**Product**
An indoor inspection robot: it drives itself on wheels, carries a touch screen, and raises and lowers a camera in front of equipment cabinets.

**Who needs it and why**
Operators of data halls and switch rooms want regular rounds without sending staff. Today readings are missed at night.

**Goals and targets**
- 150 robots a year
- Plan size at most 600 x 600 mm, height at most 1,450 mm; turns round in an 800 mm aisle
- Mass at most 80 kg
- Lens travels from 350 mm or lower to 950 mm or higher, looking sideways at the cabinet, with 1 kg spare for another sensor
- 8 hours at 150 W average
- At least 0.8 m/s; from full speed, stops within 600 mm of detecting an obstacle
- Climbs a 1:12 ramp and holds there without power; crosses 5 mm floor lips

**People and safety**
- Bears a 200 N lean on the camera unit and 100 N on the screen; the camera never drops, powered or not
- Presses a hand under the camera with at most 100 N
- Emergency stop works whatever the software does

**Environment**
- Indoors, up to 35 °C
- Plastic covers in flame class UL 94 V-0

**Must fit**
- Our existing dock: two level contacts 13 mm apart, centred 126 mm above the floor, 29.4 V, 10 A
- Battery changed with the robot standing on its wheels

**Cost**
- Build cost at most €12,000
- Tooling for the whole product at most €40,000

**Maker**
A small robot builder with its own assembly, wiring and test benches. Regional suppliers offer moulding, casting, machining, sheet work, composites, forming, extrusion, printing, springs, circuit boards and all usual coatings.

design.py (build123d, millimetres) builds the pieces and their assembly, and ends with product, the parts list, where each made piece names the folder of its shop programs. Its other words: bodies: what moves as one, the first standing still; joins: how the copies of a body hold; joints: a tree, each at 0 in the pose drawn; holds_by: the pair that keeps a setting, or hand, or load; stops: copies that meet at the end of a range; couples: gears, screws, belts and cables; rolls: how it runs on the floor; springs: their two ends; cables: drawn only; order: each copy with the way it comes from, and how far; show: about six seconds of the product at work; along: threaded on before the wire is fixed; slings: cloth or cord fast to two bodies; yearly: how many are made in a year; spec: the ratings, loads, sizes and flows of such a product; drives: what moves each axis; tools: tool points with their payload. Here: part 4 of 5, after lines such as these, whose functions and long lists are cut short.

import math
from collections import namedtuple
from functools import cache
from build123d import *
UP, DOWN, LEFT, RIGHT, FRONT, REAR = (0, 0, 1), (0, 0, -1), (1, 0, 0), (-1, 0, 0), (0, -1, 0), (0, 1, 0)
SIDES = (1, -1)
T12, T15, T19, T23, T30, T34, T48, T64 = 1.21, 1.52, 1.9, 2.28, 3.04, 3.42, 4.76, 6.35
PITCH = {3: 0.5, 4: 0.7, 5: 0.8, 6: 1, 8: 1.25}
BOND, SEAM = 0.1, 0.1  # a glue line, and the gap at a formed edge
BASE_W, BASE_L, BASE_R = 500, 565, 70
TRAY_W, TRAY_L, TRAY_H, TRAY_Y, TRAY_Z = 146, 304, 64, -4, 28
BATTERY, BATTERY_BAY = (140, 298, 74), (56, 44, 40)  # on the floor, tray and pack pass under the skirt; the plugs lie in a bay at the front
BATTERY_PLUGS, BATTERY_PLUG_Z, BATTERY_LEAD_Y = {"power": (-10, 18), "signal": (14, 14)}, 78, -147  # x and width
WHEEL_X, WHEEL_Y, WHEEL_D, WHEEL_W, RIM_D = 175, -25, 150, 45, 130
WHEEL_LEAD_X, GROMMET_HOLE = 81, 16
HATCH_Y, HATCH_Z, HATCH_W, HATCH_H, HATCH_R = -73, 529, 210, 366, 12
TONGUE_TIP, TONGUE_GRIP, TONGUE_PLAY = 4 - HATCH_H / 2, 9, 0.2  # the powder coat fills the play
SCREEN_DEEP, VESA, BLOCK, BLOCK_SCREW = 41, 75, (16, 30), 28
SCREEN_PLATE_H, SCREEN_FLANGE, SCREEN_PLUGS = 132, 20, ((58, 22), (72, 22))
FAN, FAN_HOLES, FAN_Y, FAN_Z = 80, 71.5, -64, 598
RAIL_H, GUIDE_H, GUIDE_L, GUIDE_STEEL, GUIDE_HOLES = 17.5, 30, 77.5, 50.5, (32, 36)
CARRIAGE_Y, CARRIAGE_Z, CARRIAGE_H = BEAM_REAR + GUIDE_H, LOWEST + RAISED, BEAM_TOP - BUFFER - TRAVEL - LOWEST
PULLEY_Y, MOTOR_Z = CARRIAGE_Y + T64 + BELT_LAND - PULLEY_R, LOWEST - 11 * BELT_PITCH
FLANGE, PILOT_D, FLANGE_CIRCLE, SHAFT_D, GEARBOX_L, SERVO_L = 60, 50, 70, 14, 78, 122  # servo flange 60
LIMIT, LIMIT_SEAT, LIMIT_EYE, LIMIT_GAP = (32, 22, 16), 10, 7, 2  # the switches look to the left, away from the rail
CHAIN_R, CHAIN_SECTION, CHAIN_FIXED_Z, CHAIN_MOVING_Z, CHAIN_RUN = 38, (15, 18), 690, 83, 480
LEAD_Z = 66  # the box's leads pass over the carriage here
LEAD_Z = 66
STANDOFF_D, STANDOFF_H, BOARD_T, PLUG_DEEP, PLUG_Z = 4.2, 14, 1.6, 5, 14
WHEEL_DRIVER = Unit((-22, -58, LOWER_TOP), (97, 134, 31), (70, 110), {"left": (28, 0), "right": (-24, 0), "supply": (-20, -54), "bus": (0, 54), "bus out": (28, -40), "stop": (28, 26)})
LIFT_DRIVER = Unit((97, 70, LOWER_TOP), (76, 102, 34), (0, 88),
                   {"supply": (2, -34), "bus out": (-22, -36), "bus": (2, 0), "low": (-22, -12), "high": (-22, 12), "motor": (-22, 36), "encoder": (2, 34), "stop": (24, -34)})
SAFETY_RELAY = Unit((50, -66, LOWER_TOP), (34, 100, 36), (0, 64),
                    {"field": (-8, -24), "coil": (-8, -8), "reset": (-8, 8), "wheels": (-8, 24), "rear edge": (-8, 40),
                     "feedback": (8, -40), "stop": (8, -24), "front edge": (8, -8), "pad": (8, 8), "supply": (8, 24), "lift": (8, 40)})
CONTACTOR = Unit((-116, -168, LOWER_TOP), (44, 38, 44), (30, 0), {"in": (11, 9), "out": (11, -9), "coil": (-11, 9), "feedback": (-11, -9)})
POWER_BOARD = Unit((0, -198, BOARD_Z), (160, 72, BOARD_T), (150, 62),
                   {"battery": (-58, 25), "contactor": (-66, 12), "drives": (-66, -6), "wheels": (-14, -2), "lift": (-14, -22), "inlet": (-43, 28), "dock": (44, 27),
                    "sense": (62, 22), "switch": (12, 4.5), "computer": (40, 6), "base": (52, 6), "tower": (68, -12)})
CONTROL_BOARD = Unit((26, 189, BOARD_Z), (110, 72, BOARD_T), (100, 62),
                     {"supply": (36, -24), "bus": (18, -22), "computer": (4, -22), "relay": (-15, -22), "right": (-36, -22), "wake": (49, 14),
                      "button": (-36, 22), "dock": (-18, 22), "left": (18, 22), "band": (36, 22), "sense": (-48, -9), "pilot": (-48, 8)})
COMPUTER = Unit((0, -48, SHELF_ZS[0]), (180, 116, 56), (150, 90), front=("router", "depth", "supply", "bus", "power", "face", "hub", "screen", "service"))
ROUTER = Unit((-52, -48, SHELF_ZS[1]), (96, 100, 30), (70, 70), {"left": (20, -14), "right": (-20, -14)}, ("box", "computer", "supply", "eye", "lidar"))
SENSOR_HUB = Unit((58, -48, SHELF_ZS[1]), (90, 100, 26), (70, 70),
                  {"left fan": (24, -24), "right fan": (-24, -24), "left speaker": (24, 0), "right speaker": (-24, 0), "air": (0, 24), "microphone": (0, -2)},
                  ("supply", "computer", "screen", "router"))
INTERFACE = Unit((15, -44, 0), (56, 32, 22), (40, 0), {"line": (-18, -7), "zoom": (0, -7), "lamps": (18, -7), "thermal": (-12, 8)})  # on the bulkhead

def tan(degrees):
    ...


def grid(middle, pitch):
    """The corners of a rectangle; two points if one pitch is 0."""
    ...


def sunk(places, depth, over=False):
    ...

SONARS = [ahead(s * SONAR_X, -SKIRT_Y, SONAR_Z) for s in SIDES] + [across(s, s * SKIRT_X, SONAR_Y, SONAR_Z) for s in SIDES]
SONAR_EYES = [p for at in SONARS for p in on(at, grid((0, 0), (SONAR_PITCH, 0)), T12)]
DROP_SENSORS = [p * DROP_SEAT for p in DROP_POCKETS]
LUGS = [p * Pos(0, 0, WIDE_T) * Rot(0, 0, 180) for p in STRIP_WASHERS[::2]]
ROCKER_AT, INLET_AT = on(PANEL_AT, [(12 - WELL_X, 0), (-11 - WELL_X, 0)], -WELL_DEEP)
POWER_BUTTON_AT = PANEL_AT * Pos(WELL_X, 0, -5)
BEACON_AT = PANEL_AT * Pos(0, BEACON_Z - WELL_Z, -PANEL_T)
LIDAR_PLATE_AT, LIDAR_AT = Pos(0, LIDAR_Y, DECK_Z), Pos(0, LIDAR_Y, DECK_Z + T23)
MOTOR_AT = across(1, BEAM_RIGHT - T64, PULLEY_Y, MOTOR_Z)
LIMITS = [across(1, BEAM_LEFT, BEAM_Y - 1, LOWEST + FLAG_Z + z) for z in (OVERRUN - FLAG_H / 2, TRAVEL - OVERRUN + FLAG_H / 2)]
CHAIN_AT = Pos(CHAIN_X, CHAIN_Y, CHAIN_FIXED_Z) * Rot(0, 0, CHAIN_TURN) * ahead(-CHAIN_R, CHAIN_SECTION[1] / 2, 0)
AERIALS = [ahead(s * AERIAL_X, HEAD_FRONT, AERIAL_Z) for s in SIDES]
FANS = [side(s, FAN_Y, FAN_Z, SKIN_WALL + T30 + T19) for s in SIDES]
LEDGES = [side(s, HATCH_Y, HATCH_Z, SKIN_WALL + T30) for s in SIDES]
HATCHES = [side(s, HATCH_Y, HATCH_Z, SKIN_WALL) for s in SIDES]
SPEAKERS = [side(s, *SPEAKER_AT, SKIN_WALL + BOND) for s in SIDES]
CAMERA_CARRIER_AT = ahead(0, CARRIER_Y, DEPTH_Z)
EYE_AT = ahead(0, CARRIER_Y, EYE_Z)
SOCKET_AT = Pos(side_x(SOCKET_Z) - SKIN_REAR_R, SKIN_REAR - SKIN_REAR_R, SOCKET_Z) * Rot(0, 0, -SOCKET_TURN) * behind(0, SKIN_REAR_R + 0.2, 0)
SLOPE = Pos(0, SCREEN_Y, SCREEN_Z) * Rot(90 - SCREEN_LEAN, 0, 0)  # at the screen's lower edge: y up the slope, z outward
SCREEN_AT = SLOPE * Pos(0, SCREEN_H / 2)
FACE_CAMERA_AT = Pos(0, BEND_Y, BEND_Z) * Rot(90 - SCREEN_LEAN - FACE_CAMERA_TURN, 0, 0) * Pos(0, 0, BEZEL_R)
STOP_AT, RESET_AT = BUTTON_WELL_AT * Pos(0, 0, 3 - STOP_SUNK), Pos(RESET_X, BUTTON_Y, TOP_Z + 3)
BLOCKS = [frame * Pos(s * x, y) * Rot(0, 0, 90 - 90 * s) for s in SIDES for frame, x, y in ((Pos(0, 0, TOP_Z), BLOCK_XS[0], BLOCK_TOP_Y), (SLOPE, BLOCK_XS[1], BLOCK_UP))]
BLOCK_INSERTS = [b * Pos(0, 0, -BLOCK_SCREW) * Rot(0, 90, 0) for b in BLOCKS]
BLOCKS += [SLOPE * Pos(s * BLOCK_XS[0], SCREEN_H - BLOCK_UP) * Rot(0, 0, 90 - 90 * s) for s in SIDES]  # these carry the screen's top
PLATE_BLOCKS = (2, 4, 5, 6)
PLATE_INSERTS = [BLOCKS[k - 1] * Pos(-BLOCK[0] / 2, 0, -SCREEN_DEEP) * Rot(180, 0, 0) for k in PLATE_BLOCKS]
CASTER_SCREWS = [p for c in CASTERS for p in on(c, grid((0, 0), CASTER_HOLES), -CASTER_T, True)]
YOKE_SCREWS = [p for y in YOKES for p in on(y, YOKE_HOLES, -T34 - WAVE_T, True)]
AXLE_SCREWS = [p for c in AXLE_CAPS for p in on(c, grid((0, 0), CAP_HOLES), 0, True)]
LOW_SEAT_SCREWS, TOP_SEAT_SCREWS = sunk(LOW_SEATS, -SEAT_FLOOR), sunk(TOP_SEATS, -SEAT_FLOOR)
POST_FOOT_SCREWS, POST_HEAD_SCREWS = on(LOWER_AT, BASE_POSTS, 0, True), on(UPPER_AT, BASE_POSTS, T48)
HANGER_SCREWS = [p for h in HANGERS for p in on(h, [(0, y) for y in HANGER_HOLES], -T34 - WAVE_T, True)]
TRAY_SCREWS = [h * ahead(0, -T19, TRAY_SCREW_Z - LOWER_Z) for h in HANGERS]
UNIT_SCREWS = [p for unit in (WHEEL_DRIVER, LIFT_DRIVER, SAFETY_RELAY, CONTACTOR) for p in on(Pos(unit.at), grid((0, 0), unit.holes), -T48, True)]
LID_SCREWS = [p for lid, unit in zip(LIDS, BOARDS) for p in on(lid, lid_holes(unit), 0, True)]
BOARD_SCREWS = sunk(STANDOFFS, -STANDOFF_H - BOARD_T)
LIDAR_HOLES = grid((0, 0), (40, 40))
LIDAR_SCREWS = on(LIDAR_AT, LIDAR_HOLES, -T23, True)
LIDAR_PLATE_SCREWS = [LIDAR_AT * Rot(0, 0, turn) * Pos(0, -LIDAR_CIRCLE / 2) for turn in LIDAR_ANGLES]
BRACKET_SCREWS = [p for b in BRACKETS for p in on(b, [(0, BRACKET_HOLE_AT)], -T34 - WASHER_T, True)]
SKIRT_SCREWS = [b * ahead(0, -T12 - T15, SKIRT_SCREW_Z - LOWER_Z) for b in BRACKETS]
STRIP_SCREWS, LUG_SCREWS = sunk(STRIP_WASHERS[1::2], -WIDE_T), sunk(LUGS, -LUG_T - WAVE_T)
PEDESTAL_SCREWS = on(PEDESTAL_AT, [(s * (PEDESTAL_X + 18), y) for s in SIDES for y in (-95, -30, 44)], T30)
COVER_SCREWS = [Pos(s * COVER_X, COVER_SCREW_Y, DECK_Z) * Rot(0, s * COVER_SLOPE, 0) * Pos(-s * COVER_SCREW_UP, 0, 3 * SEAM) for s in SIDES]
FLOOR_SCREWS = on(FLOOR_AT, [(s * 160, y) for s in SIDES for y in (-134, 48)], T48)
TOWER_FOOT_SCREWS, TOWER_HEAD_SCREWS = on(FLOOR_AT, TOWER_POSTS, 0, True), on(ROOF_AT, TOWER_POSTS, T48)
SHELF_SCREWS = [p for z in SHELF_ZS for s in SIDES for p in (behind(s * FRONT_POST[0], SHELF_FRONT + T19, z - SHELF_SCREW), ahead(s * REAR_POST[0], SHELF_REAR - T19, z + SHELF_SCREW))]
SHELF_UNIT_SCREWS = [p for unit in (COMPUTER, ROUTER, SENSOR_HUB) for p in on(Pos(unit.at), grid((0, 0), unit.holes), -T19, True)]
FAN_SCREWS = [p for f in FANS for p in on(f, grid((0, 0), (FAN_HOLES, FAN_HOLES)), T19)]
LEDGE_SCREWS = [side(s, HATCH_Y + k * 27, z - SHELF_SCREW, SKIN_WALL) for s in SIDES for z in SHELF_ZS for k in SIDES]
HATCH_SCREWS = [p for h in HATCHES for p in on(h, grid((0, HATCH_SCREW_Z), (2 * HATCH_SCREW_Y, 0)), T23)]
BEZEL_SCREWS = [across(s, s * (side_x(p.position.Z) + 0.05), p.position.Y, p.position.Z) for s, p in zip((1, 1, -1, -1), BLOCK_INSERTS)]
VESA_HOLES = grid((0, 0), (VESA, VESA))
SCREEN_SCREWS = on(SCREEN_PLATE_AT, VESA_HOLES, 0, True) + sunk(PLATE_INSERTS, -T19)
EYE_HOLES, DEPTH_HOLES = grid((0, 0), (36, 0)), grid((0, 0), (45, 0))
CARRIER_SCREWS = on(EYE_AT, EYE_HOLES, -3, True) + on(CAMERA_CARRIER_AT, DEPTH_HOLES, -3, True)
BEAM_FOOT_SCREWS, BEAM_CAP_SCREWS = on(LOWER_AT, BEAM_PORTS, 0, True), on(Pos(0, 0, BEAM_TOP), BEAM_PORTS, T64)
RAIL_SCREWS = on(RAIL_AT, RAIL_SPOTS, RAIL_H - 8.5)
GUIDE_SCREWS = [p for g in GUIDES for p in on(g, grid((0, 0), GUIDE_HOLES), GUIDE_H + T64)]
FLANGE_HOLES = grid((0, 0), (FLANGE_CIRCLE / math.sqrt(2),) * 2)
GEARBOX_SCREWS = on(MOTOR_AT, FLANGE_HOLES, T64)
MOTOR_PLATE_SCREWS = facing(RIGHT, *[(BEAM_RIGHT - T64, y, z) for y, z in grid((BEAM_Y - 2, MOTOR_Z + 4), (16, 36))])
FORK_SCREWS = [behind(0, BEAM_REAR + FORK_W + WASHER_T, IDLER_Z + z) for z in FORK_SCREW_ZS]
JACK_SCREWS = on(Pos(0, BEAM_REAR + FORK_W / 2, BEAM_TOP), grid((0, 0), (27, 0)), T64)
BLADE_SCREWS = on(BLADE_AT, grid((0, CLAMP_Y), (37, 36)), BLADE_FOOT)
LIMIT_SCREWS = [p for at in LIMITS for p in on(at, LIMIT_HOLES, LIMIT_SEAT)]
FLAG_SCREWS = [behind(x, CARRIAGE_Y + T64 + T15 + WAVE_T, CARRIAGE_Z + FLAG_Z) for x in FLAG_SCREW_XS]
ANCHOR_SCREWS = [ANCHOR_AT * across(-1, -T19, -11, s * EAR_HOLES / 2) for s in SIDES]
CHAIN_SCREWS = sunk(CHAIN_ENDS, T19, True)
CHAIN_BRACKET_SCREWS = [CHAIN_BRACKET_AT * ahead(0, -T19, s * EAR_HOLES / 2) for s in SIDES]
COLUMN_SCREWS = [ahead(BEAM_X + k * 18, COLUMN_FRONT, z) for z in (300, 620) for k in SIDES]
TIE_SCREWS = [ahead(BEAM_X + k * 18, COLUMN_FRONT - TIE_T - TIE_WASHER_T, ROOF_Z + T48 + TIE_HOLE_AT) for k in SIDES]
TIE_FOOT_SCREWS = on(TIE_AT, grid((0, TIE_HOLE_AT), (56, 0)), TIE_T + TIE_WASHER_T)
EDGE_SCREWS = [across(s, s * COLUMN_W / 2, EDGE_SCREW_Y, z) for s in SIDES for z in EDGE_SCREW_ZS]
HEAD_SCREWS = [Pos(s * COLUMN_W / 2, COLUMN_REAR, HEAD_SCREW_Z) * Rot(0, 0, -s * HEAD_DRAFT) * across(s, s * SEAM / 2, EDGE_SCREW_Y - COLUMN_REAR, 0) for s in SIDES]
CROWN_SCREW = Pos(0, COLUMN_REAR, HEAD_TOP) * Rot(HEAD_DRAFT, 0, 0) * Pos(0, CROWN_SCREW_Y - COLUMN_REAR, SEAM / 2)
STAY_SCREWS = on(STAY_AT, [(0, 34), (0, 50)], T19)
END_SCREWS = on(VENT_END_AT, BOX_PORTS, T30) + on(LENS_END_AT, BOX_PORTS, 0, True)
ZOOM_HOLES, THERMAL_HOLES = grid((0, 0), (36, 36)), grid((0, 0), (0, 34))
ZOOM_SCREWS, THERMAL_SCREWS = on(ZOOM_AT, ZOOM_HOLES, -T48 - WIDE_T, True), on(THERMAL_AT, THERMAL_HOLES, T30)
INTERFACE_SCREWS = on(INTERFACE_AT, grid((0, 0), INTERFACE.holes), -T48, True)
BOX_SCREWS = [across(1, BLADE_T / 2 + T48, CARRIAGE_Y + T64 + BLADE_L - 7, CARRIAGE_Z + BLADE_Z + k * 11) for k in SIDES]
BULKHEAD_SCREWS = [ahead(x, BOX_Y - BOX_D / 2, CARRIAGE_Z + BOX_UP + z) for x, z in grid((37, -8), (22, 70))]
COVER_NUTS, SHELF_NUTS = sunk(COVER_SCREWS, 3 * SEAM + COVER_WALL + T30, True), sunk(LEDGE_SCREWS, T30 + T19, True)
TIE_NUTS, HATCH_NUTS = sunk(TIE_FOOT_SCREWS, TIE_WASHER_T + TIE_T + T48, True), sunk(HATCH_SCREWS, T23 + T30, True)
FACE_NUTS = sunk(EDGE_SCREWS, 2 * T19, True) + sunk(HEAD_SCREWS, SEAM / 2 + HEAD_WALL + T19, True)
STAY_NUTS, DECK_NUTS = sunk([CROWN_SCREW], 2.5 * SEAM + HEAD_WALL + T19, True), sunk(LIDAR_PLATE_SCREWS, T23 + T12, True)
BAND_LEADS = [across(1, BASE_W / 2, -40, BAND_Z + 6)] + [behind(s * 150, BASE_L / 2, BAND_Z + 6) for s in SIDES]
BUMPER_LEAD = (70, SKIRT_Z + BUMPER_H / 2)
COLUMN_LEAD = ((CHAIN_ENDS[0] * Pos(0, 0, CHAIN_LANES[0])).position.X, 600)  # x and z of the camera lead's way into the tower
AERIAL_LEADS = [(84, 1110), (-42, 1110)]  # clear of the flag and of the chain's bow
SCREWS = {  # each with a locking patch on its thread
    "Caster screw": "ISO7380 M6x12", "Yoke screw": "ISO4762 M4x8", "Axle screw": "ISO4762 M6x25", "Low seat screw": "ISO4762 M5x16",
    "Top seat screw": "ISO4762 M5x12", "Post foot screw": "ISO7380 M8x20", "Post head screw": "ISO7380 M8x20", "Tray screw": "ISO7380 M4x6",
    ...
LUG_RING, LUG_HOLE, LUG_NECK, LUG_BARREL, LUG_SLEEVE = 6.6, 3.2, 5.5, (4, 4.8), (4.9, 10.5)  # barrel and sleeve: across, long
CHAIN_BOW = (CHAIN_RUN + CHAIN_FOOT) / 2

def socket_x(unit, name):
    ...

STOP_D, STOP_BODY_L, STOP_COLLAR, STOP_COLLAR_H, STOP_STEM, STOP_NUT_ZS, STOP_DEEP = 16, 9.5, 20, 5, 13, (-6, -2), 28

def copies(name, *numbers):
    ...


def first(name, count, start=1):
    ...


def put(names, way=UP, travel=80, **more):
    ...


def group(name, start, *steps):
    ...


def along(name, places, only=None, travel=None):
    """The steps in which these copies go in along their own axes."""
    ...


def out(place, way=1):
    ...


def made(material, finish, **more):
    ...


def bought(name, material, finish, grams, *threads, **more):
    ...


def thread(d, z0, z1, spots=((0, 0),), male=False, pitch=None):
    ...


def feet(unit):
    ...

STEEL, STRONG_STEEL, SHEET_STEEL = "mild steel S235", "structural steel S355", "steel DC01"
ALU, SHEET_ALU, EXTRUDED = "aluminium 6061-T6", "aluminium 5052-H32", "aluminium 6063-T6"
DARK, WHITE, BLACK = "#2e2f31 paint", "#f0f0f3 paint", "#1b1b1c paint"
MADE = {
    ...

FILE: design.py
    "Battery tray": made(SHEET_STEEL, BLACK), "Battery pad": made("foam", "black rubber"), "Pivot yoke": made(STRONG_STEEL, "zinc steel"),
    "Swing arm": made(ALU, "aluminium"), "Axle cap": made(STRONG_STEEL, "zinc steel"), "Pivot pin": made("stainless steel 303", "stainless steel"),
    "Spring seat": made("aluminium 6061-T6", "aluminium"), "Spring": made("spring steel", "steel"),
    "Power board": made("FR4", "green"), "Control board": made("FR4", "green"),
    "Skirt": made(SHEET_STEEL, DARK), "Deck": made(SHEET_STEEL, DARK), "Bumper carrier": made(SHEET_ALU, DARK),
    "Rear panel": made("PA12 V0", "#2e2f31 plastic"), "Charging strip": made("copper", "nickel"),
    "Pedestal": made(STEEL, BLACK), "Pedestal cover": made("ABS V0", "#2e2f31 plastic"), "Tower floor": made(SHEET_ALU, BLACK),
    "Tower post": made(EXTRUDED, "aluminium"), "Lower shelf": made(SHEET_ALU, "aluminium"), "Upper shelf": made(SHEET_ALU, "aluminium"),
    "Top plate": made(SHEET_ALU, "aluminium"), "Beam tie": made(SHEET_ALU, "aluminium"),
    "Left skin": made("ABS V0", WHITE), "Right skin": made("ABS V0", WHITE), "Side trim": made("ABS V0", "#98989c plastic"),
    "Hatch ledge": made(SHEET_ALU, "aluminium"), "Hatch": made(SHEET_ALU, WHITE), "Front insert": made("PC V0", "#1b1b1c plastic"),
    "Camera carrier": made("PA12 V0", "black plastic"), "Bezel": made("ABS V0", BLACK), "Bezel block": made("PA12 V0", "black plastic"),
    "Screen plate": made(SHEET_ALU, "aluminium"), "Button well": made("PA12 V0", "white plastic"),
    "Lift beam": made(EXTRUDED, "aluminium"), "Beam cap": made(ALU, "aluminium"), "Carriage plate": made(ALU, "aluminium"),
    "Slot blade": made(ALU, "black anodised aluminium"), "Motor plate": made(ALU, "aluminium"), "Idler fork": made(ALU, "black anodised aluminium"),
    "Idler pin": made("stainless steel 303", "stainless steel"), "Chain anchor": made(SHEET_ALU, "aluminium"),
    "Column cover": made(SHEET_ALU, WHITE), "Column face": made(SHEET_ALU, DARK), "Column head": made("ABS V0", WHITE),
    "Head stay": made(SHEET_ALU, "aluminium"), "Camera box": made(EXTRUDED, "#e2e2e6 paint"), "Vent end": made(SHEET_ALU, "#e2e2e6 paint"),
    "Lens end": made(SHEET_ALU, "#e2e2e6 paint"), "Bulkhead": made(SHEET_ALU, "aluminium"),
    "Power lid": made(SHEET_STEEL, BLACK), "Control lid": made(SHEET_STEEL, BLACK),
    "Skirt bracket": made(STEEL, "zinc steel"), "Battery hanger": made(STEEL, BLACK), "Lidar plate": made(SHEET_ALU, DARK),
    "Drop pocket": made("PA12 V0", "#2e2f31 plastic"), "Seam strap": made("PA12 V0", "white plastic"), "Hatch tongue": made(SHEET_ALU, WHITE),
    "Yoke cheek": made(STRONG_STEEL, "zinc steel"), "Rear skirt": made(SHEET_STEEL, DARK), "Rear deck": made(SHEET_STEEL, DARK),
    "Strip spring": made("stainless steel 304", "stainless steel"), "Limit flag": made(SHEET_STEEL, "zinc steel"), "Chain bracket": made(SHEET_ALU, "aluminium")}

CASTER = "swivel castor, top plate 77 x 67, 90 x 32 polyurethane, ball bearings, 80 kg"
HUB = "brushless hub servo motor 150 mm, 24 V 200 W, 5 N m, Hall sensors and encoder 4096, with spring-applied brake 4 N m and its latching release lever with monitor contact"
SERVO = "servo motor 60 mm, 24 V 200 W, with brake 1.3 N m, multi-turn absolute encoder and planetary gearbox 5:1"
GUIDE = "profile rail and carriage 20, standard, 980 long, two carriages, 17.8 kN"
IDLER = "idler pulley HTD 5M, 20 teeth, 25 mm belt, on two sealed ball bearings, bore 8"
LUG = "crimp ring terminal M3, blue, 1.5-2.5 mm2"
STOP = "emergency stop button 16 mm, 30 mm head, twist release, 2 NC"
SONAR, SCREEN = "twin ultrasonic range sensor 5 V, RS-485, with push-on rings", "touch screen monitor 13.6 inch, 12 V 10 W, VESA 75"
EYE, ZOOM = "wide-angle network camera 1080p, 12 V 3 W by passive PoE", "zoom camera block 1080p, 12 V 5 W, Ethernet"
INLET, POWER_BUTTON, RESET = "charging socket GX16, 8 poles, 15 A on three poles of 5 A each way", "panel push button 25 mm, stainless, momentary", "panel push button 19 mm, stainless, momentary"
AERIAL, CHAIN = "stub aerial 2.4 and 5 GHz, M10 panel mount with adhesive seal", "drag chain 10 x 12, bend radius 38, 560 long, end pieces with M4 inserts"
BOUGHT = {
    "Battery": bought("lithium-ion battery pack 25.2 V 50 Ah, 60 A, with protection board, main fuse, thermistor, fuel gauge on CAN with 120 ohm terminator, and enable input", "ABS", "#274a8c plastic", 7500),
    "Caster plate": bought(CASTER, "zinc steel", "zinc steel", 150), "Caster fork": bought(CASTER, "mild steel", BLACK, 200),
    "Caster wheel": bought(CASTER, "PA6", "#d6d6d8 plastic", 130), "Caster tyre": bought(CASTER, "rubber", "black rubber", 65),
    "Bush": bought("flanged composite bush 12 x 14 x 12, flange 20", "mild steel strip with sintered bronze and PTFE lining", "tin-plated steel", 4.9),
    "Buffer": bought("rubber buffer 15 x 15, one stud M4", "rubber", "black rubber", 5, thread(4, 0, -4.5, male=True)),
    "Hub stator": bought(HUB, "steel", "steel", 900), "Hub winding": bought(HUB, "copper", "copper", 300), "Hub encoder": bought(HUB, "FR4", "green", 10),
    "Hub magnets": bought(HUB, "steel", "nickel", 210), "Hub shell": bought(HUB, "aluminium", "aluminium", 520), "Hub cap": bought(HUB, "ABS", "#2e2f31 plastic", 12),
    "Hub cover": bought(HUB, "aluminium", "aluminium", 125), "Hub bearing": bought(HUB, "bearing steel", "steel", 42), "Tyre": bought(HUB, "rubber", "black rubber", 220),
    "Hub brake": bought(HUB, "steel", "blackened steel", 480), "Hub brake disc": bought(HUB, "steel", "steel", 45), "Brake lever": bought(HUB, "steel", "blackened steel", 85),
    "Wheel driver": bought("two-channel hub servo driver 24 V, 15 A, 30 A peak, CAN, separate logic supply, two-channel STO that also drops its two brake outputs",
                           "aluminium", "black anodised aluminium", 430, feet(WHEEL_DRIVER)),
    "Lift driver": bought("servo driver 24 V, 12 A, 36 A peak, CAN, separate logic supply, two-channel STO that also drops its brake output, safe direction input",
                          "aluminium", "black anodised aluminium", 320, feet(LIFT_DRIVER)),
    "Safety relay": bought("configurable safety relay 24 V, 20 ms, inputs for stop button, edges, pad, scanner and feedback, four two-channel outputs, manual reset, M4 inserts",
                           "PA6", "yellow plastic", 190, feet(SAFETY_RELAY)),
    "Contactor": bought("DC contactor 24 V coil, 60 A, with mirror contact, M4 inserts", "PA6", "grey plastic", 190, feet(CONTACTOR)),
    "Lidar": bought("laser scanner 25 m, 12 V 4 W by passive PoE, with a protective-field output", "PC", "black plastic", 240, thread(3, 0, 7, LIDAR_HOLES)),
    "Safety edge": bought("rubber safety edge 18 x 17, pressure sensitive, 8k2", "rubber EPDM", "#2a2a2c rubber", 240),
    "Light band": bought("LED strip in silicone diffuser 10 x 3, blue, 24 V 5 W", "silicone", "#14c8f5 plastic", 34, flexible=True),
    "Rear light band": bought("LED strip in silicone diffuser 10 x 3, blue, 24 V 2 W", "silicone", "#14c8f5 plastic", 13, flexible=True),
    "Sonar": bought(SONAR, "ABS", "black plastic", 24),
    "Sonar ring": bought(SONAR, "brass", "chrome", 3),
    "Drop sensor": bought("time-of-flight floor drop sensor 5 V, range 2 m, RS-485", "PC", "black plastic", 14),
    "Main switch": bought("rocker switch 13 x 19, two poles, 10 A, snap-in", "PA6", "grey plastic", 5),
    "Charge inlet": bought(INLET, "zinc", "chrome", 14, thread(16, 0, -12, male=True, pitch=1)), "Inlet nut": bought(INLET, "zinc", "chrome", 2, thread(16, 0, 3, pitch=1)),
    "Power button": bought(POWER_BUTTON, "stainless steel", "stainless steel", 45, thread(25, 0, -26, male=True, pitch=1)),
    "Power button nut": bought(POWER_BUTTON, "brass", "nickel", 6, thread(25, 0, 3, pitch=1)),
    "Dock receiver": bought("infrared docking receiver 5 V", "PC", "#232325 plastic", 8),
    "Slot nut": bought("hammer nut for profile 30, slot 8, M5, steel", "mild steel", "zinc steel", 3.6, thread(5, 1.6, -4.2)),
    "Computer": bought("fanless industrial computer 24 V 45 W, with remote power input and CAN port with 120 ohm terminator", "aluminium", "black anodised aluminium", 1700, feet(COMPUTER)),
    "Router": bought("wireless router 12 V 6 W, Ethernet switch with three ports of passive PoE, 12 V 1.5 A each", "steel", "#4a5560 paint", 300, feet(ROUTER)),
    "Sensor hub": bought("USB sensor hub with RS-485, fan outputs and audio amplifier 12 V 8 W", "aluminium", "aluminium", 200, feet(SENSOR_HUB)),
    "Fan": bought("axial fan 80 x 80 x 25, 12 V 2 W, 64 m3/h, with M4 inserts", "PBT", "black plastic", 80, thread(4, 0, -25, grid((0, 0), (FAN_HOLES, FAN_HOLES)))),
    "Front camera": bought(EYE, "aluminium", "black anodised aluminium", 90, thread(3, 0, 7, EYE_HOLES)), "Front lens": bought(EYE, "glass", "#1c2460 plastic", 4),
    "Depth camera": bought("stereo depth camera 99 x 20 x 23, USB 5 V 2 W", "aluminium", "#0c0c0d plastic", 72, thread(3, 0, 7, DEPTH_HOLES)),
    "Speaker": bought("small loudspeaker 66 x 17, 4 ohm, 3 W", "steel", "blackened steel", 55),
    "Air sensor": bought("temperature, humidity and dust sensor 12 V, RS-485", "ABS", "black plastic", 60),
    "Microphone": bought("noise and ultrasound microphone 12 V, RS-485", "ABS", "black plastic", 35),
    "Service socket": bought("USB panel socket 12 mm, snap-in", "TPE", "black plastic", 4),
    "Screen": bought(SCREEN, "steel", BLACK, 1350, thread(4, -SCREEN_DEEP, 8 - SCREEN_DEEP, VESA_HOLES)), "Screen glass": bought(SCREEN, "glass", "#2a56a0 plastic", 250),
    "Face camera": bought("USB camera 12 mm, 5 V", "brass", "#77753f paint", 6),
    "Stop body": bought(STOP, "PA6", "black plastic", 5, thread(STOP_D, -0.5, -STOP_BODY_L, male=True, pitch=1)), "Stop head": bought(STOP, "PA6", "red plastic", 6),
    "Stop nut": bought(STOP, "PA6", "grey plastic", 1.5, thread(STOP_D, *STOP_NUT_ZS, pitch=1)), "Stop contacts": bought(STOP, "PA6", "grey plastic", 5),
    "Reset button": bought(RESET, "stainless steel", "chrome", 22, thread(19, 0, -26, male=True, pitch=1)), "Reset nut": bought(RESET, "brass", "nickel", 4, thread(19, 0, 3, pitch=1)),
    "Rail": bought(GUIDE, "bearing steel", "ground steel", 2165),
    "Guide block": bought(GUIDE, "bearing steel", "ground steel", 300, thread(5, GUIDE_H, GUIDE_H - 6.5, grid((0, 0), GUIDE_HOLES))),
    "Gearbox": bought(SERVO, "steel", "aluminium", 850, thread(5, 0, -12, FLANGE_HOLES)), "Lift servo": bought(SERVO, "steel", BLACK, 1400), "Lift shaft": bought(SERVO, "steel", "steel", 180),
    "Drive pulley": bought("timing pulley HTD 5M, 20 teeth, 25 mm belt, bore 14, keyway", "aluminium 6061", "aluminium", 55,
                           [{"male": False, "d": 4, "pitch": PITCH[4], "from": [13.5, 0, -19], "to": [SHAFT_D / 2 + 2.3, 0, -19]}]),
    "Idler wheel": bought(IDLER, "aluminium 6061", "aluminium", 48), "Idler core": bought(IDLER, "bearing steel", "steel", 16),
    "Plate grommet": bought("grommet, hole 16, bore 12, wall 5", "rubber", "black rubber", 1.2), "Column grommet": bought("grommet, hole 16, bore 12, wall 2", "rubber", "black rubber", 0.9),
    **dict.fromkeys(("Fork washer", "Bracket washer"), bought("heavy washer DIN 7349 M5, 15 x 2, zinc steel", "mild steel", "zinc steel", 2.4)),
    "Tie washer": bought("heavy washer DIN 7349 M6, 17 x 3, zinc steel", "mild steel", "zinc steel", 4.6),
    "Rivet nut": bought("blind rivet nut M4, flat head, hole 6, for a wall of 2.5", "mild steel", "zinc steel", 1.6, thread(4, 1, -10)),
    "Zoom washer": bought("wide washer DIN 9021 M3, 9 x 0.8, zinc steel", "mild steel", "zinc steel", 0.35),
    "Strip washer": bought("wide washer DIN 9021 M3, 9 x 0.8, nickel-plated brass", "brass", "nickel", 0.38),
    "Strip spacer": bought("round spacer M3 x 15, bore 3.2, outside 6, nickel-plated brass", "brass", "nickel", 2.6),
    "Strip lug": bought(LUG, "copper, tinned", "tin", 0.59), "Lug sleeve": bought(LUG, "PVC", "blue plastic", 0.09),
    "Crown screw": bought("knurled screw M3 x 6, head 14 x 6, white nylon", "PA6", "white plastic", 1.1, thread(3, 0, -6, male=True)),
    "Belt": bought("timing belt HTD 5M, 25 wide, open, cut 1975 long, white polyurethane with steel cords", "TPU", "#d8d8d8 plastic", 190, flexible=True),
    "Limit switch": bought("inductive proximity switch 24 V, 4 mm, flush, block 32 x 22 x 16 with its face on top", "PBT", "orange plastic", 18),
    "Drag chain": bought(CHAIN, "PA6", "black plastic", 66, flexible=True), "Chain end": bought(CHAIN, "PA6", "black plastic", 2, thread(4, 0, 6.5)),
    "Aerial": bought(AERIAL, "brass", "chrome", 22, thread(10, 0, -9, male=True, pitch=1)), "Aerial nut": bought(AERIAL, "brass", "nickel", 2, thread(10, 0, 3, pitch=1)),
    "Zoom camera": bought(ZOOM, "aluminium", "#0c0c0d plastic", 380, thread(3, 0, 7, ZOOM_HOLES)), "Zoom lens": bought(ZOOM, "glass", "#1c2460 plastic", 4),
    "Thermal camera": bought("thermal camera core 256 x 192, USB 5 V 1 W", "aluminium", "black anodised aluminium", 60, thread(3, 0, -7, THERMAL_HOLES)),
    "Lamp bar": bought("LED lamp bar 12 V 2 W, with diffuser", "PC", "#d4d4f0 plastic", 22),
    "Camera interface": bought("USB video server 12 V 2 W by passive PoE, with Ethernet port, USB 5 V and two lamp outputs", "aluminium", "aluminium", 50, feet(INTERFACE)),
    "Box pad": bought("pressure-sensitive foam bumper 212 x 112 x 10 on a self-adhesive backing plate, 8k2, trips after 1.5, overtravel 5, rear cable outlet", "foam", "#d6d6d8 plastic", 110),
    **{name: {"bought": size} for name, size in {
        **SCREWS, "Pivot clip": "DIN6799 10", "Idler clip": "DIN6799 6", "Panel nut": "ISO4032 M3",
        "Caster nut": "CLINCH M6", "Pedestal nut": "CLINCH M6", "Tie nut": "CLINCH M6", "Cover nut": "CLINCH M4", "Shelf nut": "CLINCH M4", "Hatch nut": "CLINCH M4",
        "Face nut": "CLINCH M3", "Stay nut": "CLINCH M3", "Standoff": "STANDOFF M3x14", "Jam nut": "ISO4032 M5", "Yoke washer": "DIN137 M4",
        "Insert": "INSERT M4x6", "Set screw": "ISO4026 M4x5", "Deck nut": "CLINCH M3", "Lug washer": "DIN137 M3", "Hanger washer": "DIN137 M4",
        "Flag washer": "DIN137 M4", "Fork dowel": "ISO2338 6x12"}.items()},
    "Panel stud": {"bought": "STUD M3x10", "finish": DARK},  # pressed in before the shell is coated
    **{name: {"bought": SCREWS[name], "finish": "stainless steel"} for name in ("Skirt screw", "Cover screw", "Fork screw")}}

HANDS = (("left", 1, LEFT), ("right", 2, RIGHT))
HUB_FIXED, HUB_TURNING = ("Hub stator", "Hub winding", "Hub encoder", "Hub brake"), ("Hub magnets", "Hub shell", "Hub cap", "Hub cover", "Hub brake disc", "Tyre")
CASTER_PARTS = ("Caster plate", "Caster fork", "Caster wheel", "Caster tyre")
STRIP_PARTS = ("Charging strip", "Strip screw", "Strip lug", "Lug sleeve", "Lug washer", "Lug screw")


def hub_parts(k, names):
    return [f"{name}-{k}" for name in names] + (first("Hub bearing", 2, 2 * k - 1) if "Tyre" in names else [])


def wheel_steps(hand, k, way):
    return [group(f"{hand} drive", f"Swing arm-{k}", put(f"Bush-{2 * k - 1}", LEFT, 15), put(f"Bush-{2 * k}", RIGHT, 15),
                  put(f"Spring seat-{k}"), *along("Low seat screw", LOW_SEAT_SCREWS, [k]), put(hub_parts(k, (*HUB_FIXED, *HUB_TURNING, "Brake lever")), DOWN, 120),
                  put(f"Axle cap-{k}", DOWN), *along("Axle screw", AXLE_SCREWS, range(4 * k - 3, 4 * k + 1))),
            put(f"@{hand} drive", DOWN, 160), put(f"Pivot pin-{k}", way, 170), put(f"Pivot clip-{k}", (0, -way[0], 0), 20)]


def shelf_steps(name, k, units, unit_screws):
    return group(name, f"{name.capitalize()}-1", *along("Shelf nut", SHELF_NUTS, (2 * k + 1, 2 * k + 2, 2 * k + 5, 2 * k + 6), 5), put(units),
                 *along("Shelf unit screw", SHELF_UNIT_SCREWS, unit_screws), *k * [*along("Fan", sunk(FANS, 0, True), travel=40), *along("Fan screw", FAN_SCREWS)])


def board_steps(name, numbers):
    return [group(f"{name} board", f"{name.capitalize()} lid-1", put(copies("Standoff", *numbers), DOWN, 20), put(f"{name.capitalize()} board-1"), *along("Board screw", BOARD_SCREWS, numbers)),
            put(f"@{name} board", DOWN, 60)]


def hatch_steps(hand, k):
    """The hatch is held out at the top, lowered until its tongues are behind the ledge, and swung shut."""
    foot = HATCHES[k - 1] * Pos(0, -HATCH_H / 2)
    return [group(f"{hand} hatch", f"Hatch-{k}", put(first("Hatch tongue", 2, 2 * k - 1), out(foot, -1), 10)),
            {"put": [f"@{hand} hatch"], "turn": {"at": list(foot.position), "axis": list(foot.x_axis.direction), "angle": 1},
             "path": [list(foot.y_axis.direction * (TONGUE_GRIP + 2)), list(out(foot, 20))]}]


LID_STANDOFFS = {"power": range(1, 7), "control": range(7, 11)}
INSERT_BLOCKS = dict(enumerate((1, 2, 3, 4, *PLATE_BLOCKS), 1))

# The chassis is built on a trestle. With the robot standing, the battery is unplugged, let down and drawn out forward, and each board drops
# on its lid, fuses and all. Wheels and casters come off from below. Each half of the base shell slides off after four screws, with tower and column
# in place; contactor, drivers and relay then come out sideways between the plates, and so does the lift motor on its plate, leaving its pulley in the belt
ORDER = [
    {"put": ["Lower plate-1"]}, put(first("Caster nut", 16), UP, 10), put(first("Plate grommet", 2), UP, 12),
    put(["Wheel driver-1", "Safety relay-1"]), *along("Unit screw", UNIT_SCREWS, (1, 2, 3, 4, 7, 8)),
    *[put([f"{name}-{k}" for name in CASTER_PARTS], DOWN, 130) for k in range(1, 5)], *along("Caster screw", CASTER_SCREWS, travel=40),
    *[step for hand, k, _ in HANDS for step in (group(f"{hand} yoke", f"Pivot yoke-{k}", put(f"Yoke cheek-{k}", RIGHT, 20)), put(f"@{hand} yoke", DOWN))],
    put(first("Buffer", 4), DOWN, 10), put(first("Yoke washer", 12), DOWN, 10), *along("Yoke screw", YOKE_SCREWS),
    *[step for hand in HANDS for step in wheel_steps(*hand)],
    put(first("Base post", 6)), *along("Post foot screw", POST_FOOT_SCREWS), put(first("Battery hanger", 4), DOWN),
    put(first("Hanger washer", 8), DOWN, 10), *along("Hanger screw", HANGER_SCREWS),
    put(first("Skirt bracket", 8), DOWN), put(first("Bracket washer", 8), DOWN, 10), *along("Bracket screw", BRACKET_SCREWS),  # left loose until the skirt is screwed on
    group("lift drive", ["Gearbox-1", "Lift servo-1", "Lift shaft-1"], put("Motor plate-1", LEFT), *along("Gearbox screw", GEARBOX_SCREWS),
          put("Drive pulley-1", LEFT), put("Set screw-1", REAR, 30)),
    group("idler", "Idler fork-1", put(["Idler wheel-1", "Idler core-1"], DOWN), put("Idler pin-1", LEFT), put("Idler clip-1", FRONT, 20)),
    group("lift", "Lift beam-1", put(["Rail-1", *first("Guide block", 2)], REAR), *along("Rail screw", RAIL_SCREWS, [1, 2, *range(6, 18)]),
          put(first("Rail screw", 3, 3), REAR, 20, aside={name: [0, 0, 200] for name in first("Guide block", 2)}),
          put("@lift drive", RIGHT), *along("Motor plate screw", MOTOR_PLATE_SCREWS),
          put(first("Fork dowel", 2), REAR, 15), put("@idler", REAR), put(first("Fork washer", 2), REAR, 10), *along("Fork screw", FORK_SCREWS),
          put("Carriage plate-1", REAR), *along("Guide screw", GUIDE_SCREWS),
          {"put": ["Belt-1"], "in_place": "wound"},  # one end is threaded round the drive pulley, the other through the fork
          put("Slot blade-1", REAR), *along("Blade screw", BLADE_SCREWS),
          put(first("Jam nut", 2), UP, 10), group("head stay", "Head stay-1", *along("Stay nut", STAY_NUTS, travel=5)),
          group("beam cap", "Beam cap-1", put("Buffer-6", DOWN, 10), put("@head stay"), *along("Stay screw", STAY_SCREWS)),
          put("@beam cap"), *along("Beam cap screw", BEAM_CAP_SCREWS), *along("Jack screw", JACK_SCREWS),
          put(first("Limit switch", 2), LEFT), *along("Limit screw", LIMIT_SCREWS), put("Limit flag-1", REAR), put(first("Flag washer", 2), REAR, 10), *along("Flag screw", FLAG_SCREWS),
          put("Chain anchor-1", RIGHT), *along("Anchor screw", ANCHOR_SCREWS), put("Chain bracket-1", FRONT), *along("Chain bracket screw", CHAIN_BRACKET_SCREWS),
          {"put": ["Drag chain-1", *first("Chain end", 2)], "path": [[0, 0, 30], [-120, 0, 0]]}, *along("Chain foot screw", CHAIN_SCREWS[:1]), *along("Chain head screw", CHAIN_SCREWS[1:])),
    put("@lift", UP, 120), *along("Beam foot screw", BEAM_FOOT_SCREWS),
    put(first("Spring", 2), UP, 120),
    group("upper plate", "Upper plate-1", put(["Buffer-5", "Plate grommet-3"], UP, 12),
          put(copies("Spring seat", 3, 4), DOWN), *along("Top seat screw", TOP_SEAT_SCREWS)),
    {"put": ["@upper plate"], "path": [[0, 0, 50], [0, -450, 0]]}, *along("Post head screw", POST_HEAD_SCREWS),
    put("Column cover-1", FRONT, 120), *along("Column screw", COLUMN_SCREWS), put(first("Column grommet", 3), FRONT, 10),
    group("column face", "Column face-1", *along("Face nut", FACE_NUTS, travel=5)), put("@column face", REAR, 100), *along("Edge screw", EDGE_SCREWS),
    group("pedestal", "Pedestal-1", put(first("Pedestal nut", 4), DOWN, 10), *along("Cover nut", COVER_NUTS, travel=5)),
    {"put": ["@pedestal"], "path": [[0, 0, 65], [0, -350, 0]]}, *along("Pedestal screw", PEDESTAL_SCREWS),
    {"put": ["Pedestal cover-1"], "path": [[0, 0, 65], [0, -400, 0]]}, *along("Cover screw", COVER_SCREWS),
    shelf_steps("lower shelf", 0, ["Computer-1"], range(1, 5)), shelf_steps("upper shelf", 1, ["Router-1", "Sensor hub-1"], range(5, 13)),
    group("top plate", "Top plate-1", put(first("Tie nut", 2), DOWN, 10)),
    group("tower frame", "Tower floor-1", put(first("Tower post", 4)), *along("Tower foot screw", TOWER_FOOT_SCREWS),
          put(first("Slot nut", 4), UP, 620), put("@lower shelf", UP, 640), *along("Shelf screw", SHELF_SCREWS, range(1, 5)),
          put(first("Slot nut", 4, 5), UP, 300), put("@upper shelf", UP, 440), *along("Shelf screw", SHELF_SCREWS, range(5, 9)),
          put("@top plate"), *along("Tower head screw", TOWER_HEAD_SCREWS)),
    {"put": ["@tower frame"], "path": [[0, 0, 12], [0, -400, 0]]}, *along("Floor screw", FLOOR_SCREWS), put("Beam tie-1", FRONT),
    put(first("Tie washer", 2), FRONT, 10), put(first("Tie washer", 2, 3), UP, 10), *along("Tie screw", TIE_SCREWS), *along("Tie foot screw", TIE_FOOT_SCREWS),
    group("front cameras", "Camera carrier-1", put(["Front camera-1", "Front lens-1"], FRONT), put("Depth camera-1", FRONT), *along("Carrier screw", CARRIER_SCREWS)),
    *[group(f"{hand} ledge", f"Hatch ledge-{k}", *along("Hatch nut", HATCH_NUTS, (2 * k - 1, 2 * k), 5)) for hand, k, _ in HANDS],
    group("skin", "Left skin-1", put("Right skin-1", RIGHT), put("Seam strap-1", REAR, 30), put("Front insert-1", FRONT), put("@front cameras", REAR, 60),
          *[put(f"@{hand} ledge", out(LEDGES[k - 1], -1), 40) for hand, k, _ in HANDS], *along("Side trim", LEDGES, travel=10), *along("Speaker", sunk(SPEAKERS, 0, True), travel=30),
          put(["Air sensor-1", "Microphone-1"], out(LEDGES[1], -1), 30), put("Service socket-1", out(SOCKET_AT), 25)),
    put("@skin", UP, 1050), *along("Ledge screw", LEDGE_SCREWS),
    group("buttons", "Button well-1", put(["Stop body-1", "Stop head-1"]), put("Stop nut-1", DOWN), put("Stop contacts-1", DOWN), put("Reset button-1"), put("Reset nut-1", DOWN)),
    *[group(f"block {k}", f"Bezel block-{k}", *along("Insert", BLOCK_INSERTS + PLATE_INSERTS, [n for n, b in INSERT_BLOCKS.items() if b == k], 10)) for k in range(1, 7)],
    group("bezel", "Bezel-1", *[put(f"@block {k}", out(b, -1), 60) for k, b in enumerate(BLOCKS, 1)], put(["Screen-1", "Screen glass-1"], out(SLOPE, -1), 60),
          put("Screen plate-1", out(SLOPE, -1), 30), *along("Screen screw", SCREEN_SCREWS), put("Face camera-1", out(FACE_CAMERA_AT), 25), put("@buttons", UP, 100)),
    {"put": ["@bezel"], "path": [list(out(SLOPE, 25)), [0, 0, 380]]}, *along("Bezel screw", BEZEL_SCREWS),
    *[step for hand, k, _ in HANDS for step in hatch_steps(hand, k)], *along("Hatch screw", HATCH_SCREWS),
    group("head", "Column head-1", put(first("Aerial", 2), FRONT, 20), put(first("Aerial nut", 2), REAR, 20)),
    put("@head", UP, 130), *along("Head screw", HEAD_SCREWS), put("Crown screw-1", out(CROWN_SCREW), 10),
    group("zoom camera", "Bulkhead-1", put(["Zoom camera-1", "Zoom lens-1"], RIGHT),
          put(first("Zoom washer", 4), LEFT, 10), *along("Zoom screw", ZOOM_SCREWS),  # left loose, and locked from the vent end once the lens end is on
          put("Camera interface-1", RIGHT), *along("Interface screw", INTERFACE_SCREWS)),
    group("lens end", "Lens end-1", put(["Thermal camera-1", *first("Lamp bar", 2)], LEFT, 20), *along("Thermal screw", THERMAL_SCREWS)),
    group("camera box", "Camera box-1", put(first("Rivet nut", 4), UP, 15), put("Box pad-1", DOWN, 10), put("@zoom camera", RIGHT, 170), *along("Bulkhead screw", BULKHEAD_SCREWS),
          put("@lens end", RIGHT), *along("End screw", END_SCREWS, range(7, 13))),
    put("@camera box", REAR), *along("Box screw", BOX_SCREWS), put("Vent end-1", LEFT), *along("End screw", END_SCREWS, range(1, 7)),
    {"put": ["Contactor-1"], "path": [[0, 0, 6], [-160, 0, 0]]}, {"put": ["Lift driver-1"], "path": [[0, 15, 6], [200, 0, 0]]}, *along("Unit screw", UNIT_SCREWS, (5, 6, 9, 10)),
    group("rear panel", "Rear panel-1", put(first("Strip spring", 4), REAR, 20), put(first("Charging strip", 2), REAR), put(first("Strip spacer", 4), FRONT, 20),
          put(first("Strip washer", 4), FRONT, 15), *along("Strip screw", STRIP_SCREWS), *[put([f"Strip lug-{k}", f"Lug sleeve-{k}"], FRONT, 15) for k in (1, 2)],
          put(first("Lug washer", 2), FRONT, 15), *along("Lug screw", LUG_SCREWS), put("Main switch-1", REAR),
          put("Charge inlet-1", REAR), put("Inlet nut-1", FRONT), put("Power button-1", REAR), put("Power button nut-1", FRONT), put("Dock receiver-1", FRONT)),
    group("rear shell", "Rear skirt-1", put("Rear deck-1"), put(first("Panel stud", 4), REAR, 15), put("@rear panel", FRONT, 40), put(first("Panel nut", 4), FRONT, 15),
          *[put(f"Rear light band-{k}", (way[0], 1, 0), 40) for _, k, way in HANDS]),
    *[group(f"{hand} pocket", f"Drop pocket-{k}", put(f"Drop sensor-{k}", out(DROP_SENSORS[k - 1], -1), 15)) for hand, k, _ in HANDS],
    group("lidar", "Lidar plate-1", put("Lidar-1"), *along("Lidar screw", LIDAR_SCREWS)),
    group("front shell", "Skirt-1", put("Deck-1"), put(first("Deck nut", 4), DOWN, 10), *along("Sonar", sunk(SONARS, 0, True), travel=20), *along("Sonar ring", SONAR_EYES, travel=10),
          *[put(f"@{hand} pocket", REAR, 20) for hand, *_ in HANDS], put("Light band-1", FRONT, 300), put("@lidar"), *along("Lidar plate screw", LIDAR_PLATE_SCREWS)),
    put("@front shell", FRONT, 300), put("@rear shell", REAR, 300),
    *[step for k, way in ((1, FRONT), (2, REAR)) for step in (group(f"bumper {k}", f"Bumper carrier-{k}", put(f"Safety edge-{k}", way, 300)), put(f"@bumper {k}", way, 300))],

    *along("Skirt screw", SKIRT_SCREWS),
    *[step for board in LID_STANDOFFS.items() for step in board_steps(*board)], *along("Lid screw", LID_SCREWS),
    put(first("Battery pad", 2), DOWN), group("battery", "Battery tray-1", put("Battery-1", UP, 110)),
    {"put": ["@battery"], "path": [[0, 0, -TRAY_Z], [0, -450, 0]]}, *along("Tray screw", TRAY_SCREWS)]

# ---------------------------------------------------------------- cables
def lead(d, *corners, finish="black rubber", bodies=("frame", "frame"), change=0):
    """A cable along these corners, bent to 3.2 diameters; it passes to the second body after so many corners."""
    points = [Vector(p) for p in corners]
    ways = [(b - a).normalized() for a, b in zip(points, points[1:])]
    through = [(points[0], ways[0])]
    for p, a, b in zip(points[1:], ways, ways[1:]):
        back = 3.2 * d * tan(a.get_angle(b) / 2)
        through += [(p - a * back, a), (p + b * back, b)]
    through.append((points[-1], ways[-1]))
    return {"d": d, "finish": finish, "through": [[bodies[k > 2 * change], list(p), list(way)] for k, (p, way) in enumerate(through)]}


def top(unit, name, z):
    """The socket in a unit's top, and the point above it at this height."""
    x, y = (a + b for a, b in zip(unit.at, unit.top[name]))
    return [(x, y, unit.at[2] + max(unit.size[2] - PLUG_DEEP, BOARD_T)), (x, y, z)]


def front(unit, name, y=-123):
    """The socket in a unit's front, and the point ahead of it."""
    x, z = unit.at[0] + socket_x(unit, name), unit.at[2] + PLUG_Z
    return [(x, unit.at[1] - unit.size[1] / 2 + PLUG_DEEP, z), (x, y, z)]


def back(place, deep, free, x=0, y=0):
    """The point this deep behind a place, and one further behind it."""
    return [(place * Pos(x, y, -z)).position for z in (deep, deep + free)]


def link(d, start, end, *between, **more):
    """A cable from one plug to another; a point of two numbers keeps the height of the one before."""
    corners = list(start)
    for p in between:
        corners.append((*p, tuple(corners[-1])[2])[:3])
    return lead(d, *corners, *end[::-1], **more)


def pair(start, end, *between, **more):
    """Two single wires side by side, out and back."""
    wires = [link(1.2, start, end, *between, finish=finish, **more) for finish in (RED, "black rubber")]
    for s, wire in zip(SIDES, wires):
        for point in wire["through"]:
            point[1] = [v + s * 0.43 for v in point[1]]
    return wires


def bay(name, aside=0):
    """A socket in the battery's bay, and the corner ahead of it where its lead turns up."""
    x = BATTERY_PLUGS[name][0] + aside
    return [(x, y, BATTERY_PLUG_Z) for y in (TRAY_Y - BATTERY[1] / 2 + BATTERY_BAY[1] + PLUG_DEEP, BATTERY_LEAD_Y)]


def socket(place, unit, name, free):
    """A socket in the top of a unit that stands turned, and the point this far before it."""
    return back(place, PLUG_DEEP - unit.size[2], -free, *unit.top[name])


def chained(d, lane, before, after, finish):
    """A lead in this lane of the drag chain, with its corners on the frame and on the carriage."""
    at = lambda x, y: (CHAIN_AT * Pos(x, y, lane)).position
    rising = lead(d, *before, at(-CHAIN_R, COLUMN_LEAD[1] - CHAIN_FIXED_Z), at(-CHAIN_R, CHAIN_BOW), finish=finish)
    falling = link(d, [at(CHAIN_R, CHAIN_BOW), at(CHAIN_R, CARRIAGE_Z + LEAD_Z - CHAIN_FIXED_Z)], [], *after, bodies=("frame", "carriage"))
    crest = ["frame", list(at(0, CHAIN_BOW + CHAIN_R)), list(CHAIN_AT.x_axis.direction)]
    return {**rising, "through": [*rising["through"], crest, *falling["through"]]}


RED, BLUE, GREY, YELLOW = "red rubber", "blue rubber", "grey rubber", "yellow rubber"
CARRIED = {"bodies": ("carriage", "carriage")}
RISER = -123
SERVO_PLUGS = [[(MOTOR_AT * Pos(FLANGE / 2 + y, 0, -GEARBOX_L - z)).position for y in (8, 30)] for z in (30, 86)]
LIMIT_LEADS = [[(at * Pos(0, -LIMIT[1] / 2 - y, LIMIT[2] / 2)).position for y in (0, 20)] for at in LIMITS]
LUG_ENDS = [[(lug * Pos(x, 0, 2)).position for x in (LUG_NECK + LUG_SLEEVE[1], 34)] for lug in LUGS]
BAND_PINS = [[(x + u, y + v, z) for x, y, z in top(CONTROL_BOARD, "band", 146)] for u, v in ((1, -1.3), (1, 1.3), (-1.3, 0))]  # the three lengths share a plug
DOCK_PINS = [[(x + s * 2.5, y, z) for x, y, z in top(POWER_BOARD, "dock", 176 + s * 2)] for s in SIDES]

# The leads are drawn by their shortest ways. The harness is tied every 100 mm and sleeved where it passes a plate or the skirt,
# and its leads to boards, battery, bezel, skin and the shell's halves have 200 mm of service loop and a plug
# No two plugs of a board fit each other's sockets, unless they carry the same
# Rails
#   battery 25.2 V, 60 A     pack with main fuse -> power board; the main switch's second pole enables the pack, so switched off its output is dead;
#                            it gives 21 to 29.4 V, so every 24 V unit is a type for 18 to 30 V or more
#   charging 29.4 V, 10 A    rear strips and inlet each through a fuse and an ideal diode of their own, so neither makes the other live;
#                            the inlet has three poles in parallel for plus, three for minus, and two for the pilot
#   drives 25.2 V            power board -> contactor -> fuse 30 A -> wheel driver, fuse 15 A -> lift driver (4 and 2.5 mm2); the power board first fills
#                            their capacitors through 22 ohm, and the control board lets the relay close the contactor once they are within 2 V of the pack
#   logic 25.2 V, 6 A        fuse 7.5 A -> main switch -> latching transistor -> computer (2 A), converter, control board (fuse 2.5 A) -> safety relay -> both drivers' logic (1.5 A).
#                            The power button switches the transistor on; the controller holds it and starts the computer by its remote power input.
#                            At the next press, or at low charge, it shuts the computer down and lets go
#   12 V, 5 A                converter on the power board -> sensor hub -> screen, fans, air sensor, microphone, router;
#                            router's passive PoE -> lidar, front camera, camera interface -> zoom camera, lamps, and at 5 V the thermal camera
#   5 V 1 A, 3.3 V 0.2 A     control board -> sonars, drop sensors, dock receiver; controller, inertial unit, CAN, RS-485
# Motors, brakes and encoders
#   hub motors               wheel driver, 15 A and 30 A peak: phases, brake, Hall sensors and encoder in one lead through each axle,
#                            with the release lever's contact, which holds the drive off
#   lift servo               lift driver, 12 A and 36 A peak: one lead for phases and brake, one for the encoder; both limit switches on its inputs
#   CAN                      computer -> control board -> lift driver -> wheel driver -> battery (charge, current, temperature); 120 ohm in computer and battery
# Stop circuit               stop button (two NC), both safety edges and the lidar's protective field -> safety relay -> on two channels and without delay
#                            the STO inputs of both drivers, which cut the torque and close all three brakes, whatever controller and CAN do.
#                            From 1 m/s that takes 120 mm (scanner 60 ms, relay 20, brakes 40) and 340 of braking, 380 on a floor of friction 0.4.
#                            The field, 600 ahead at full speed, clears by itself and leaves the contactor closed; button and edges also open it,
#                            and the reset button works only once its mirror contact has closed. The control board is told of every stop.
#                            The pad under the camera box -> relay -> the lift driver's safe direction input bars only the way down, and the lift backs off 50 mm
# Sensors and fans           sonars and drop sensors on RS-485, dock receiver, power button and light band at the control board, which also reads the volts of
#                            battery, strips and inlet, and holds the drives off while a charger's plug bridges the inlet's two pilot poles;
#                            lidar, front camera and camera interface on Ethernet at the router; depth camera, face camera, screen and service socket on USB
#                            at the computer; fans, speakers, air sensor and microphone at the sensor hub; both fans blow out, and air comes in low through the hatches
CABLES = [
    # power
    link(8, bay("power"), top(POWER_BOARD, "battery", 166), (BATTERY_PLUGS["power"][0], BATTERY_LEAD_Y, 166), finish=RED),
    link(3, bay("signal", 3), back(ROCKER_AT, 16, 12, 0, -5), (17, BATTERY_LEAD_Y, 142), (140, -140), (140, -100, 168), (140, 200), (100, 216, 152), finish=GREY),
    link(5, top(POWER_BOARD, "contactor", 180), top(CONTACTOR, "in", 180), finish=RED),
    link(5, top(POWER_BOARD, "drives", 180), top(CONTACTOR, "out", 180), finish=RED),
    link(6.5, top(POWER_BOARD, "wheels", 176), top(WHEEL_DRIVER, "supply", 176), finish=RED),
    link(5.5, top(POWER_BOARD, "lift", 158), top(LIFT_DRIVER, "supply", 172), (82, -200), (92, -112, 172), (92, -10), finish=RED),
    link(4, top(POWER_BOARD, "switch", 188), back(ROCKER_AT, 16, 18, 0, 4), (146, -110), (146, 190), (110, 209, 166)),
    link(5, top(POWER_BOARD, "inlet", 183), back(INLET_AT, 12, 17, 0, 3), (-10, -160), (156, -132), (156, 215), finish=RED),
    link(3, DOCK_PINS[0], LUG_ENDS[1], (168, -150), (168, 230), (124, 232), (104, 232, 138), (70, 232, 138), finish=RED, bodies=("frame", "strip 2"), change=5),
    link(3, DOCK_PINS[1], LUG_ENDS[0], (164, -146), (164, 226), (128, 226), (106, 228, 132), (76, 230, 130), bodies=("frame", "strip 1"), change=5),
    link(4, top(POWER_BOARD, "base", 166), top(CONTROL_BOARD, "supply", 187), (86, -112), (86, -76, 187), (86, 122)),
    link(5, top(POWER_BOARD, "computer", 150), front(COMPUTER, "supply"), (20, -160, 166), (socket_x(COMPUTER, "supply"), RISER, 186)),
    link(5, top(POWER_BOARD, "tower", 150), front(SENSOR_HUB, "supply"), (46, -160), (26, RISER, 165), (26, RISER, 500), finish=RED),
    link(4, front(SENSOR_HUB, "router", -150), front(ROUTER, "supply", -150), finish=RED),
    # charge sensing
    link(4, top(POWER_BOARD, "sense", 170), top(CONTROL_BOARD, "sense", 170), (174, -156), (174, 192), (20, 192), finish=GREY),
    link(3, back(INLET_AT, 12, 11, 0, -4), top(CONTROL_BOARD, "pilot", 148), (30, 219, 148), finish=GREY),
    link(4, bay("signal", -3), top(WHEEL_DRIVER, "bus out", 170), (11, BATTERY_LEAD_Y, 170), finish=GREY),
    # drives
    *[link(7, [(s * (WHEEL_X - 6), WHEEL_Y, WHEEL_D / 2), (s * (WHEEL_LEAD_X - 1.5), WHEEL_Y, WHEEL_D / 2), (s * (WHEEL_LEAD_X - 1.5), WHEEL_Y, 180)],
           top(WHEEL_DRIVER, hand, 180), bodies=(f"{hand} arm", "frame"), change=1) for hand, s in (("left", 1), ("right", -1))],
    link(6, top(LIFT_DRIVER, "motor", 172), SERVO_PLUGS[0], (56, 146), (-60, 146, MOTOR_Z), finish="orange rubber"),
    link(4.5, top(LIFT_DRIVER, "encoder", 180), SERVO_PLUGS[1], (80, 136), (-165, 136), finish="green rubber"),
    link(3, LIMIT_LEADS[0], top(LIFT_DRIVER, "low", 220), finish=GREY),
    link(3, LIMIT_LEADS[1], top(LIFT_DRIVER, "high", 180), (80, 30, 1020), (80, 30, 180), finish=GREY),
    link(4, top(CONTROL_BOARD, "bus", 166), top(LIFT_DRIVER, "bus", 166), (112, 132), (112, 96), finish=GREY),
    link(4, top(LIFT_DRIVER, "bus out", 168), top(WHEEL_DRIVER, "bus", 168), (66, 8), finish=GREY),
    link(4, top(CONTROL_BOARD, "computer", 187), front(COMPUTER, "bus"), (64, 110), (66, 10), (20, -20), (socket_x(COMPUTER, "bus"), RISER), finish=GREY),
    link(3, top(CONTROL_BOARD, "wake", 178), front(COMPUTER, "power"), (52, 168, 187), (69, 112), (71, 8), (24, -24), (socket_x(COMPUTER, "power"), RISER), finish=GREY),
    # stop circuit
    link(4, top(SAFETY_RELAY, "wheels", 168), top(WHEEL_DRIVER, "stop", 168), finish=YELLOW),
    link(4, top(SAFETY_RELAY, "lift", 167), top(LIFT_DRIVER, "stop", 167), (72, 0), finish=YELLOW),
    link(3, top(SAFETY_RELAY, "feedback", 189), top(CONTACTOR, "feedback", 189), (56, -145), (-96, -145), (-116, -154), finish=YELLOW),
    link(4, top(CONTROL_BOARD, "relay", 176), top(SAFETY_RELAY, "supply", 173), (60, 120), (60, 0, 173), finish=YELLOW),
    link(3.5, top(SAFETY_RELAY, "coil", 189), top(CONTACTOR, "coil", 189), (46, -140), (-108, -140), finish=YELLOW),
    link(4.5, back(STOP_AT, STOP_DEEP + 6, 30, 0, -6), top(SAFETY_RELAY, "stop", 170), (44, -112, 1000), (44, -112, 790), (44, -134, 750), (44, -134, 310), (34, -118, 275), (34, -118, 170), finish=YELLOW),
    *pair(back(RESET_AT, 26, 60), top(SAFETY_RELAY, "reset", 181), (9, -112, 1000), (9, -112, 790), (9, RISER, 750), (9, RISER, 181)),
    link(3, [(x, -BUMPER_LEAD[0], BUMPER_LEAD[1]) for x in (BASE_W / 2 + T15, 241)], top(SAFETY_RELAY, "front edge", 182), (241, -70, 182), finish=YELLOW),
    link(3, [(-x, BUMPER_LEAD[0], BUMPER_LEAD[1]) for x in (BASE_W / 2 + T15, 241)], top(SAFETY_RELAY, "rear edge", 174), (-241, 70, 174), (-238, 30), (10, 8), finish=YELLOW),
    link(3, back(LIDAR_AT, 0, 32, 5), top(SAFETY_RELAY, "field", 176), (19, -150), (19, -100), finish=YELLOW),
    # base sensors and controls
    *[cable for k, (hand, s) in enumerate((("left", 1), ("right", -1))) for cable in (
        link(3, top(CONTROL_BOARD, hand, 186), back(SONARS[2 + k], 14, 11, 8 * s), (s * 84, 204), (s * 224, 200, 196), (s * 224, -90), finish=GREY),
        link(3, back(SONARS[2 + k], 14, 18, -12 * s), back(DROP_SENSORS[k], 10.1, 8, 4 * s, -6), finish=GREY),
        link(3, back(DROP_SENSORS[k], 10.1, 10, -4 * s, -6), back(SONARS[k], 14, 20), finish=GREY))],
    link(2.5, back(BAND_LEADS[0], -BOND, 10), BAND_PINS[0], (240, -40, 146), (236, 190), (130, 205), finish=BLUE),
    link(2.5, back(BAND_LEADS[1], -BOND, 30), BAND_PINS[1], (110, 213, 146), finish=BLUE),
    link(2.5, back(BAND_LEADS[2], -BOND, 30), BAND_PINS[2], (-110, 192, 146), (-40, 189), (30, 195), finish=BLUE),
    *pair(back(POWER_BUTTON_AT, 26, 12), top(CONTROL_BOARD, "button", 157)),
    link(3, back(BEACON_AT, 12.1, 14), top(CONTROL_BOARD, "dock", 178), finish=GREY),
    link(4.5, back(LIDAR_AT, 0, 25, -5), front(ROUTER, "lidar"), (-10, RISER), (-10, RISER, 500), finish=BLUE),
    # tower
    link(5, front(COMPUTER, "router"), front(ROUTER, "computer"), finish=BLUE),
    link(4, front(COMPUTER, "hub"), front(SENSOR_HUB, "computer"), (39, RISER, 600)),
    link(6, front(COMPUTER, "screen", -142), back(SCREEN_AT, SCREEN_DEEP, 26, *SCREEN_PLUGS[0]), (58, -142, 760), (58, -110, 830)),
    link(4, front(SENSOR_HUB, "screen"), back(SCREEN_AT, SCREEN_DEEP, 26, *SCREEN_PLUGS[1]), (70, -110, 830), finish=RED),
    link(3.5, front(COMPUTER, "face"), back(FACE_CAMERA_AT, 14, 30), (19, RISER, 760), (19, -92, 900)),
    link(4, front(COMPUTER, "depth", -160), back(CAMERA_CARRIER_AT, 0, 40)),
    link(5, front(ROUTER, "eye", -130), back(EYE_AT, 0, 60), finish=BLUE),
    link(3.5, front(COMPUTER, "service", -160), back(SOCKET_AT, 14, 20), (160, -160, 330), (162, 66, 310)),
    *[cable for k, (hand, s) in enumerate((("left", 1), ("right", -1))) for cable in (
        *pair(top(SENSOR_HUB, f"{hand} fan", 745), [(s * 166, FAN_Y - FAN / 2 - y, FAN_Z) for y in (0, 18)], (s * 140, -90), (s * 150, -122)),
        *pair(top(SENSOR_HUB, f"{hand} speaker", 780), back(SPEAKERS[k], 17, 30)),
        link(3, top(ROUTER, hand, 1000), back(AERIALS[k], 9, 17), *[(AERIAL_LEADS[k][0], y, AERIAL_LEADS[k][1] + z) for y, z in ((-20, 0), (46, 0), (46, 55))]))],
